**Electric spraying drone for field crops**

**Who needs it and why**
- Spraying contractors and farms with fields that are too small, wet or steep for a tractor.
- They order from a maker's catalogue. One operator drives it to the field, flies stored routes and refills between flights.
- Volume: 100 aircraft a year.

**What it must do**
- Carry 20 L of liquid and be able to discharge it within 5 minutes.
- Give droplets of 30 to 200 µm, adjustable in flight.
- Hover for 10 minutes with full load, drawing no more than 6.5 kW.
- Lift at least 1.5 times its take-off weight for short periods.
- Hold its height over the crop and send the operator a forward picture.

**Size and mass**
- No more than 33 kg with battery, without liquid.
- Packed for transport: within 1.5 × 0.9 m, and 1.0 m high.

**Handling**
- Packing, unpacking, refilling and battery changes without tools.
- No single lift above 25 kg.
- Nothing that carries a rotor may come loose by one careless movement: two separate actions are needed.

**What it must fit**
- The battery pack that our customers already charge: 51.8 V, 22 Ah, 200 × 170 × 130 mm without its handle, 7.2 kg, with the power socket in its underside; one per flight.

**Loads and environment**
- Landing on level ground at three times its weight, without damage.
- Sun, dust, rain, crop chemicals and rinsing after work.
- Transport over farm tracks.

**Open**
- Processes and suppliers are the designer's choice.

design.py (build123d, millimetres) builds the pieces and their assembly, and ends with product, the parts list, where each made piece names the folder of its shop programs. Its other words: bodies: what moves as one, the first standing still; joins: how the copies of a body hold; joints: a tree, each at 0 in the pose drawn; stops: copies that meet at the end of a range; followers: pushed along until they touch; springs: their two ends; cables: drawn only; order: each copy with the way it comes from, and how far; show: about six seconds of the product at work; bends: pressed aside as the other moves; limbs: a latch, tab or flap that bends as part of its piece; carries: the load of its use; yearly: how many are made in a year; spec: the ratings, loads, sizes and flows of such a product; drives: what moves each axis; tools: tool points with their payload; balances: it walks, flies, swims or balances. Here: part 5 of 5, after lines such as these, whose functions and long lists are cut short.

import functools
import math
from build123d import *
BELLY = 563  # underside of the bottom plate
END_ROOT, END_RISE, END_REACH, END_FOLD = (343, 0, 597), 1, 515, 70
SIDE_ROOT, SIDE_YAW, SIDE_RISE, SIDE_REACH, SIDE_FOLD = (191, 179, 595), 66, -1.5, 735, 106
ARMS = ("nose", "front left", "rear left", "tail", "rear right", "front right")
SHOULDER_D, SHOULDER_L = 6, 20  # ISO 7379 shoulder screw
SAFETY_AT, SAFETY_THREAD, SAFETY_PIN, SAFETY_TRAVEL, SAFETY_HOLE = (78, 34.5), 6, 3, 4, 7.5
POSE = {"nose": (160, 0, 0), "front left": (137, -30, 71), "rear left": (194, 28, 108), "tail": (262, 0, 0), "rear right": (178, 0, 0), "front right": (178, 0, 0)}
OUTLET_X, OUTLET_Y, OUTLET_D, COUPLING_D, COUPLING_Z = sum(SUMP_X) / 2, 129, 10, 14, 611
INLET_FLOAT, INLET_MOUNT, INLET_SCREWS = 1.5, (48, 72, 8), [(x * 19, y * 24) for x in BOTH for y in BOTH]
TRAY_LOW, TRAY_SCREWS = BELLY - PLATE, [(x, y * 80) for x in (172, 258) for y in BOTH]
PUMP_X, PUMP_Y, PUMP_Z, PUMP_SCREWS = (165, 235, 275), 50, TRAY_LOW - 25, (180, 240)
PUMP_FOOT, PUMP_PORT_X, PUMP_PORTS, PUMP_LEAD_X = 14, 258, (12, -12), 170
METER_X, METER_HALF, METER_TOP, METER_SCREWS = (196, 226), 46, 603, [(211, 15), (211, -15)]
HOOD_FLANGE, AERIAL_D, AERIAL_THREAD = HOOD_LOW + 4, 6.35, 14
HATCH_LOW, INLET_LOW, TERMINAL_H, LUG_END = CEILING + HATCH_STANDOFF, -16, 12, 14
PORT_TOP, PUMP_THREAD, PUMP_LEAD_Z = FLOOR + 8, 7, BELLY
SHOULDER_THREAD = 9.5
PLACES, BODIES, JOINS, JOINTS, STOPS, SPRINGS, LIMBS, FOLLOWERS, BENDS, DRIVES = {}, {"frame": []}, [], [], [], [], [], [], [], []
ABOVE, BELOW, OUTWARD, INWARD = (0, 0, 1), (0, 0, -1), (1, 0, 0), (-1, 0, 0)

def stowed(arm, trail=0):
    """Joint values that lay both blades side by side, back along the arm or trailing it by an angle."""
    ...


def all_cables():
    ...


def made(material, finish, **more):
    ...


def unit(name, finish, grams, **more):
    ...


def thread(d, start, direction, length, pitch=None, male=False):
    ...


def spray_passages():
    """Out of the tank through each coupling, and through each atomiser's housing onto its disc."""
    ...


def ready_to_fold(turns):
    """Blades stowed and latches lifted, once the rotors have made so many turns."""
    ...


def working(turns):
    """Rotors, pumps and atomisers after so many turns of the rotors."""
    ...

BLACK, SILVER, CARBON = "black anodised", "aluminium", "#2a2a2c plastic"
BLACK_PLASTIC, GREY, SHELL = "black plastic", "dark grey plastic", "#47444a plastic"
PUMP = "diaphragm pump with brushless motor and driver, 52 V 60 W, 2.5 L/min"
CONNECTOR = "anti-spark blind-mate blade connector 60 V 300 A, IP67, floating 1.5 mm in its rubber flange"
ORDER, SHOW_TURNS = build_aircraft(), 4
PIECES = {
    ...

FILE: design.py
    "Radio aerial": unit("whip aerial 2.4 GHz with pigtail", BLACK_PLASTIC, 10, threads=[thread(AERIAL_D, (0, 0, 0), BELOW, AERIAL_THREAD, -0.7, True)]),
    "Battery": unit("lithium pack 14S 51.8 V 22 Ah with protection, fuse and thermistor", GREY, 7200),
    "Battery cradle": made("PA12", BLACK_PLASTIC),
    "Turn button": made("aluminium 6061-T6", BLACK),
    "Wave washer": {"bought": "DIN137 M6"},
    "Power board": made("FR4", "green plastic"),
    "Battery inlet": unit(CONNECTOR, BLACK_PLASTIC, 90),
    "Inlet flange": unit(CONNECTOR, "black rubber", 25, threads=[thread(3, (x, y, 0), BELOW, INLET_MOUNT[2] - 2) for x, y in INLET_SCREWS]),
    "Board terminal": unit("solder-in power terminal M6 with lug, 300 A", "zinc steel", 22, threads=[thread(6, (0, 0, TERMINAL_H), BELOW, TERMINAL_H)]),
    "Power plug": unit("XT90 socket with elbow plug, 45 A, 90 A peak", "yellow plastic", 17),
    "Bus plug": unit("sealed keyed 4-way socket with plug, JST JWPF, IPX7, 3 A", "white plastic", 2),
    "Arm bus plug": unit("sealed keyed 6-way socket with plug, JST JWPF, IPX7, 3 A", "white plastic", 2.5),
    "Throttle plug": unit("sealed keyed 8-way socket with plug, JST JWPF, IPX7, 3 A", "white plastic", 3),
    "Standoff": {"bought": "STANDOFF M3x8"},
    "Hatch standoff": {"bought": "STANDOFF M3x3.5"},
    "Flight controller": unit("flight controller 5 V 3 W with inertial unit and barometer", SILVER, 90),
    "Damper": unit("self-adhesive silicone damper 14 x 5", "grey rubber", 1, material="silicone"),
    "Power module": unit("power module 60 V to 5 V 5 A, fused", SILVER, 45),
    "Radio receiver": unit("radio receiver and video link 2.4 GHz 5 V", BLACK_PLASTIC, 40),
    "Grommet": unit("slit cable grommet for a 10 mm hole and a 3 mm lead", "black rubber", 0.7, material="rubber EPDM"),
    "Cable liner": unit("flanged cable bush 20 x 22 x 24", BLACK_PLASTIC, 2, material="PA6"),
    "Left pump": unit(PUMP + ", left foot", BLACK_PLASTIC, 270, threads=[thread(4, (x, -PUMP_FOOT, TRAY_LOW - PUMP_Z), BELOW, PUMP_THREAD) for x in PUMP_SCREWS]),
    "Left pump rotor": unit(PUMP + ", left foot", "steel", 120),
    "Right pump": unit(PUMP + ", right foot", BLACK_PLASTIC, 270, threads=[thread(4, (x, PUMP_FOOT, TRAY_LOW - PUMP_Z), BELOW, PUMP_THREAD) for x in PUMP_SCREWS]),
    "Right pump rotor": unit(PUMP + ", right foot", "steel", 120),
    "Flow meter": unit("two-channel flow meter 0.3 to 5 L/min with push-in ports, four outlets, 5 V", BLACK_PLASTIC, 110, threads=[thread(4, (x, y, BELLY), ABOVE, PUMP_THREAD) for x, y in METER_SCREWS]),
    "Camera": unit("forward camera with two lamps and coaxial video output, 12 to 60 V 8 W", BLACK_PLASTIC, 70),
    "Radar": unit("height radar 24 GHz, 12 to 60 V 2 W", BLACK_PLASTIC, 60),
    "Button screw M3x6": {"bought": "ISO7380 M3x6", "finish": "zinc steel"},  # all machine screws are class 10.9, zinc-flake coated, with a locking patch
    "Button screw M3x8": {"bought": "ISO7380 M3x8", "finish": "zinc steel"},
    "Button screw M3x10": {"bought": "ISO7380 M3x10", "finish": "zinc steel"},
    "Button screw M3x12": {"bought": "ISO7380 M3x12", "finish": "zinc steel"},
    "Button screw M3x16": {"bought": "ISO7380 M3x16", "finish": "zinc steel"},
    "Button screw M4x8": {"bought": "ISO7380 M4x8", "finish": "zinc steel"},
    "Button screw M5x8": {"bought": "ISO7380 M5x8", "finish": "zinc steel"},
    "Button screw M5x16": {"bought": "ISO7380 M5x16", "finish": "zinc steel"},
    "Button screw M6x10": {"bought": "ISO7380 M6x10", "finish": "zinc steel"},
    "Cap screw M3x10": {"bought": "ISO4762 M3x10"},
    "Cap screw M4x10": {"bought": "ISO4762 M4x10"},
    "Cap screw M4x16": {"bought": "ISO4762 M4x16"},
    "Cap screw M4x30": {"bought": "ISO4762 M4x30"},
    "Cap screw M4x35": {"bought": "ISO4762 M4x35"},
    "Cap screw M4x45": {"bought": "ISO4762 M4x45"},
    "Cap screw M5x20": {"bought": "ISO4762 M5x20"},
    "Cap screw M5x30": {"bought": "ISO4762 M5x30"},
    "Cap screw M5x45": {"bought": "ISO4762 M5x45"},
    "Shoulder screw 6x20": unit("stainless shoulder screw 6 x 20, M5", "stainless steel", 8, threads=[thread(5, (0, 0, -SHOULDER_L), BELOW, SHOULDER_THREAD, male=True)]),
    "Set screw M3x5": {"bought": "ISO4026 M3x5"},
    "Blind rivet": unit("stainless blind rivet 4 x 10, dome head", "stainless steel", 1.5, material="stainless steel 304", set=True),
    "Tapping screw 2.9x9.5": {"bought": "TAPPING 2.9x9.5"},
    "Tapping screw 2.9x13": {"bought": "TAPPING 2.9x13"},
    "Lock nut M3": {"bought": "ISO10511 M3"},
    "Lock nut M4": {"bought": "ISO10511 M4"},
    "Lock nut M5": {"bought": "ISO7040 M5"},
    "Clinch nut M3": {"bought": "CLINCH M3"},
    "Clinch nut M4": {"bought": "CLINCH M4"},
}

product = {
    "name": "Agrodrone A60-X crop sprayer",
    "yearly": 100,
    "pieces": {name: piece if "bought" in piece else {"folder": name.lower().replace(" ", "_"), **piece} for name, piece in PIECES.items()},
    "bodies": BODIES,
    "joins": JOINS,
    "joints": JOINTS,
    "stops": STOPS,
    "limbs": LIMBS,
    "followers": FOLLOWERS,
    "bends": BENDS,
    "springs": SPRINGS,
    "drives": DRIVES,
    "tools": [{"on": "Tank-1", "at": [OUTLET_X, 0, 600], "payload_kg": 20}],
    "balances": True,
    # 51.8 V rail: battery (14S, 22 Ah, protected and fused) -> inlet -> two 50 mm2 braids -> power board, varnished, under the hatch's cover.
    #   At 53 kg, loaded hover takes 125 A (87 N, 3 N m and 2800 rpm a rotor). The flight controller holds the sum to 300 A, which lifts 1.8 times that weight;
    #   a single rotor may go to its full 216 N (7.5 N m, 4450 rpm, 79 A).
    #   Rotors: XT90 plug -> two 6 mm2 leads -> 80 A speed controller -> three phase leads. No brake, no encoder, and no fuse that could stop one in flight.
    #   Atomisers: the speed controller's fused 3 A port -> four-core lead down the stalk (supply and CAN) -> the atomiser's own driver, 1.5 A.
    #   Pumps (1.2 A), power module, camera with its lamps, height radar: a fuse each -> bus plug -> four-core lead.
    # 12 V rail in each rotor head, from its speed controller: the lamp, 60 mA.
    # 5 V rail, 5 A, from the power module: flight controller, and through it receiver, satellite antenna and flow meter.
    # Throttles: flight controller -> eight-core lead -> power board -> a PWM core of its own in each arm's bus lead.
    # CAN at 250 kbit/s, which allows stubs of 6 m: flight controller -> trunk lead -> power board -> pumps, camera, radar and speed controllers
    #   (telemetry and reserve throttle), and through these the atomisers, which stand still until they are given a speed.
    # Video: camera -> coaxial lead -> video link in the radio receiver.
    # There is no stop button: a disarm command stops the drives, and lifting the battery isolates them.
    "cables": all_cables(),
    "order": ORDER,
    "show": [{"move": {f"{arm} blade {k}": -POSE[arm][k] for arm in ARMS for k in (1, 2)}, "seconds": 0.5},
             {"light": True, "move": working(SHOW_TURNS), "seconds": 3.5, "steady": True},
             {"light": False, "move": {f"{arm} safety": SAFETY_TRAVEL for arm in ARMS}, "seconds": 0.2},
             {"move": ready_to_fold(SHOW_TURNS), "seconds": 0.7},
             {"move": {"nose fold": END_FOLD, "tail fold": END_FOLD, "front left fold": SIDE_FOLD, "front right fold": SIDE_FOLD}, "seconds": 0.8},
             {"move": {"rear left fold": SIDE_FOLD, "rear right fold": SIDE_FOLD}, "seconds": 0.8},
             {"move": {f"{arm} rotor": stowed(arm)[f"{arm} rotor"] + 360 * SHOW_TURNS for arm in ("front left", "front right")}, "seconds": 0.4}],
    "carries": [{"on": ["Tank-1"], "newtons": 200}],
    "spec": {"grams": 33000, "size": [None, None, 885], "volts": 51.8, "watts": 6500, "run_hours": 0.17,  # 53 kg at take-off, less 20 L
             "loads": [{"in": "Tank-1", "bar": 0.1},  # vented: it bears only the head of its own liquid
                       *({"on": hub, "newtons": 216, "way": ABOVE} for hub in ("Hub-1", "Hub-2"))],  # a rotor's full lift
             "flows": spray_passages()},
}
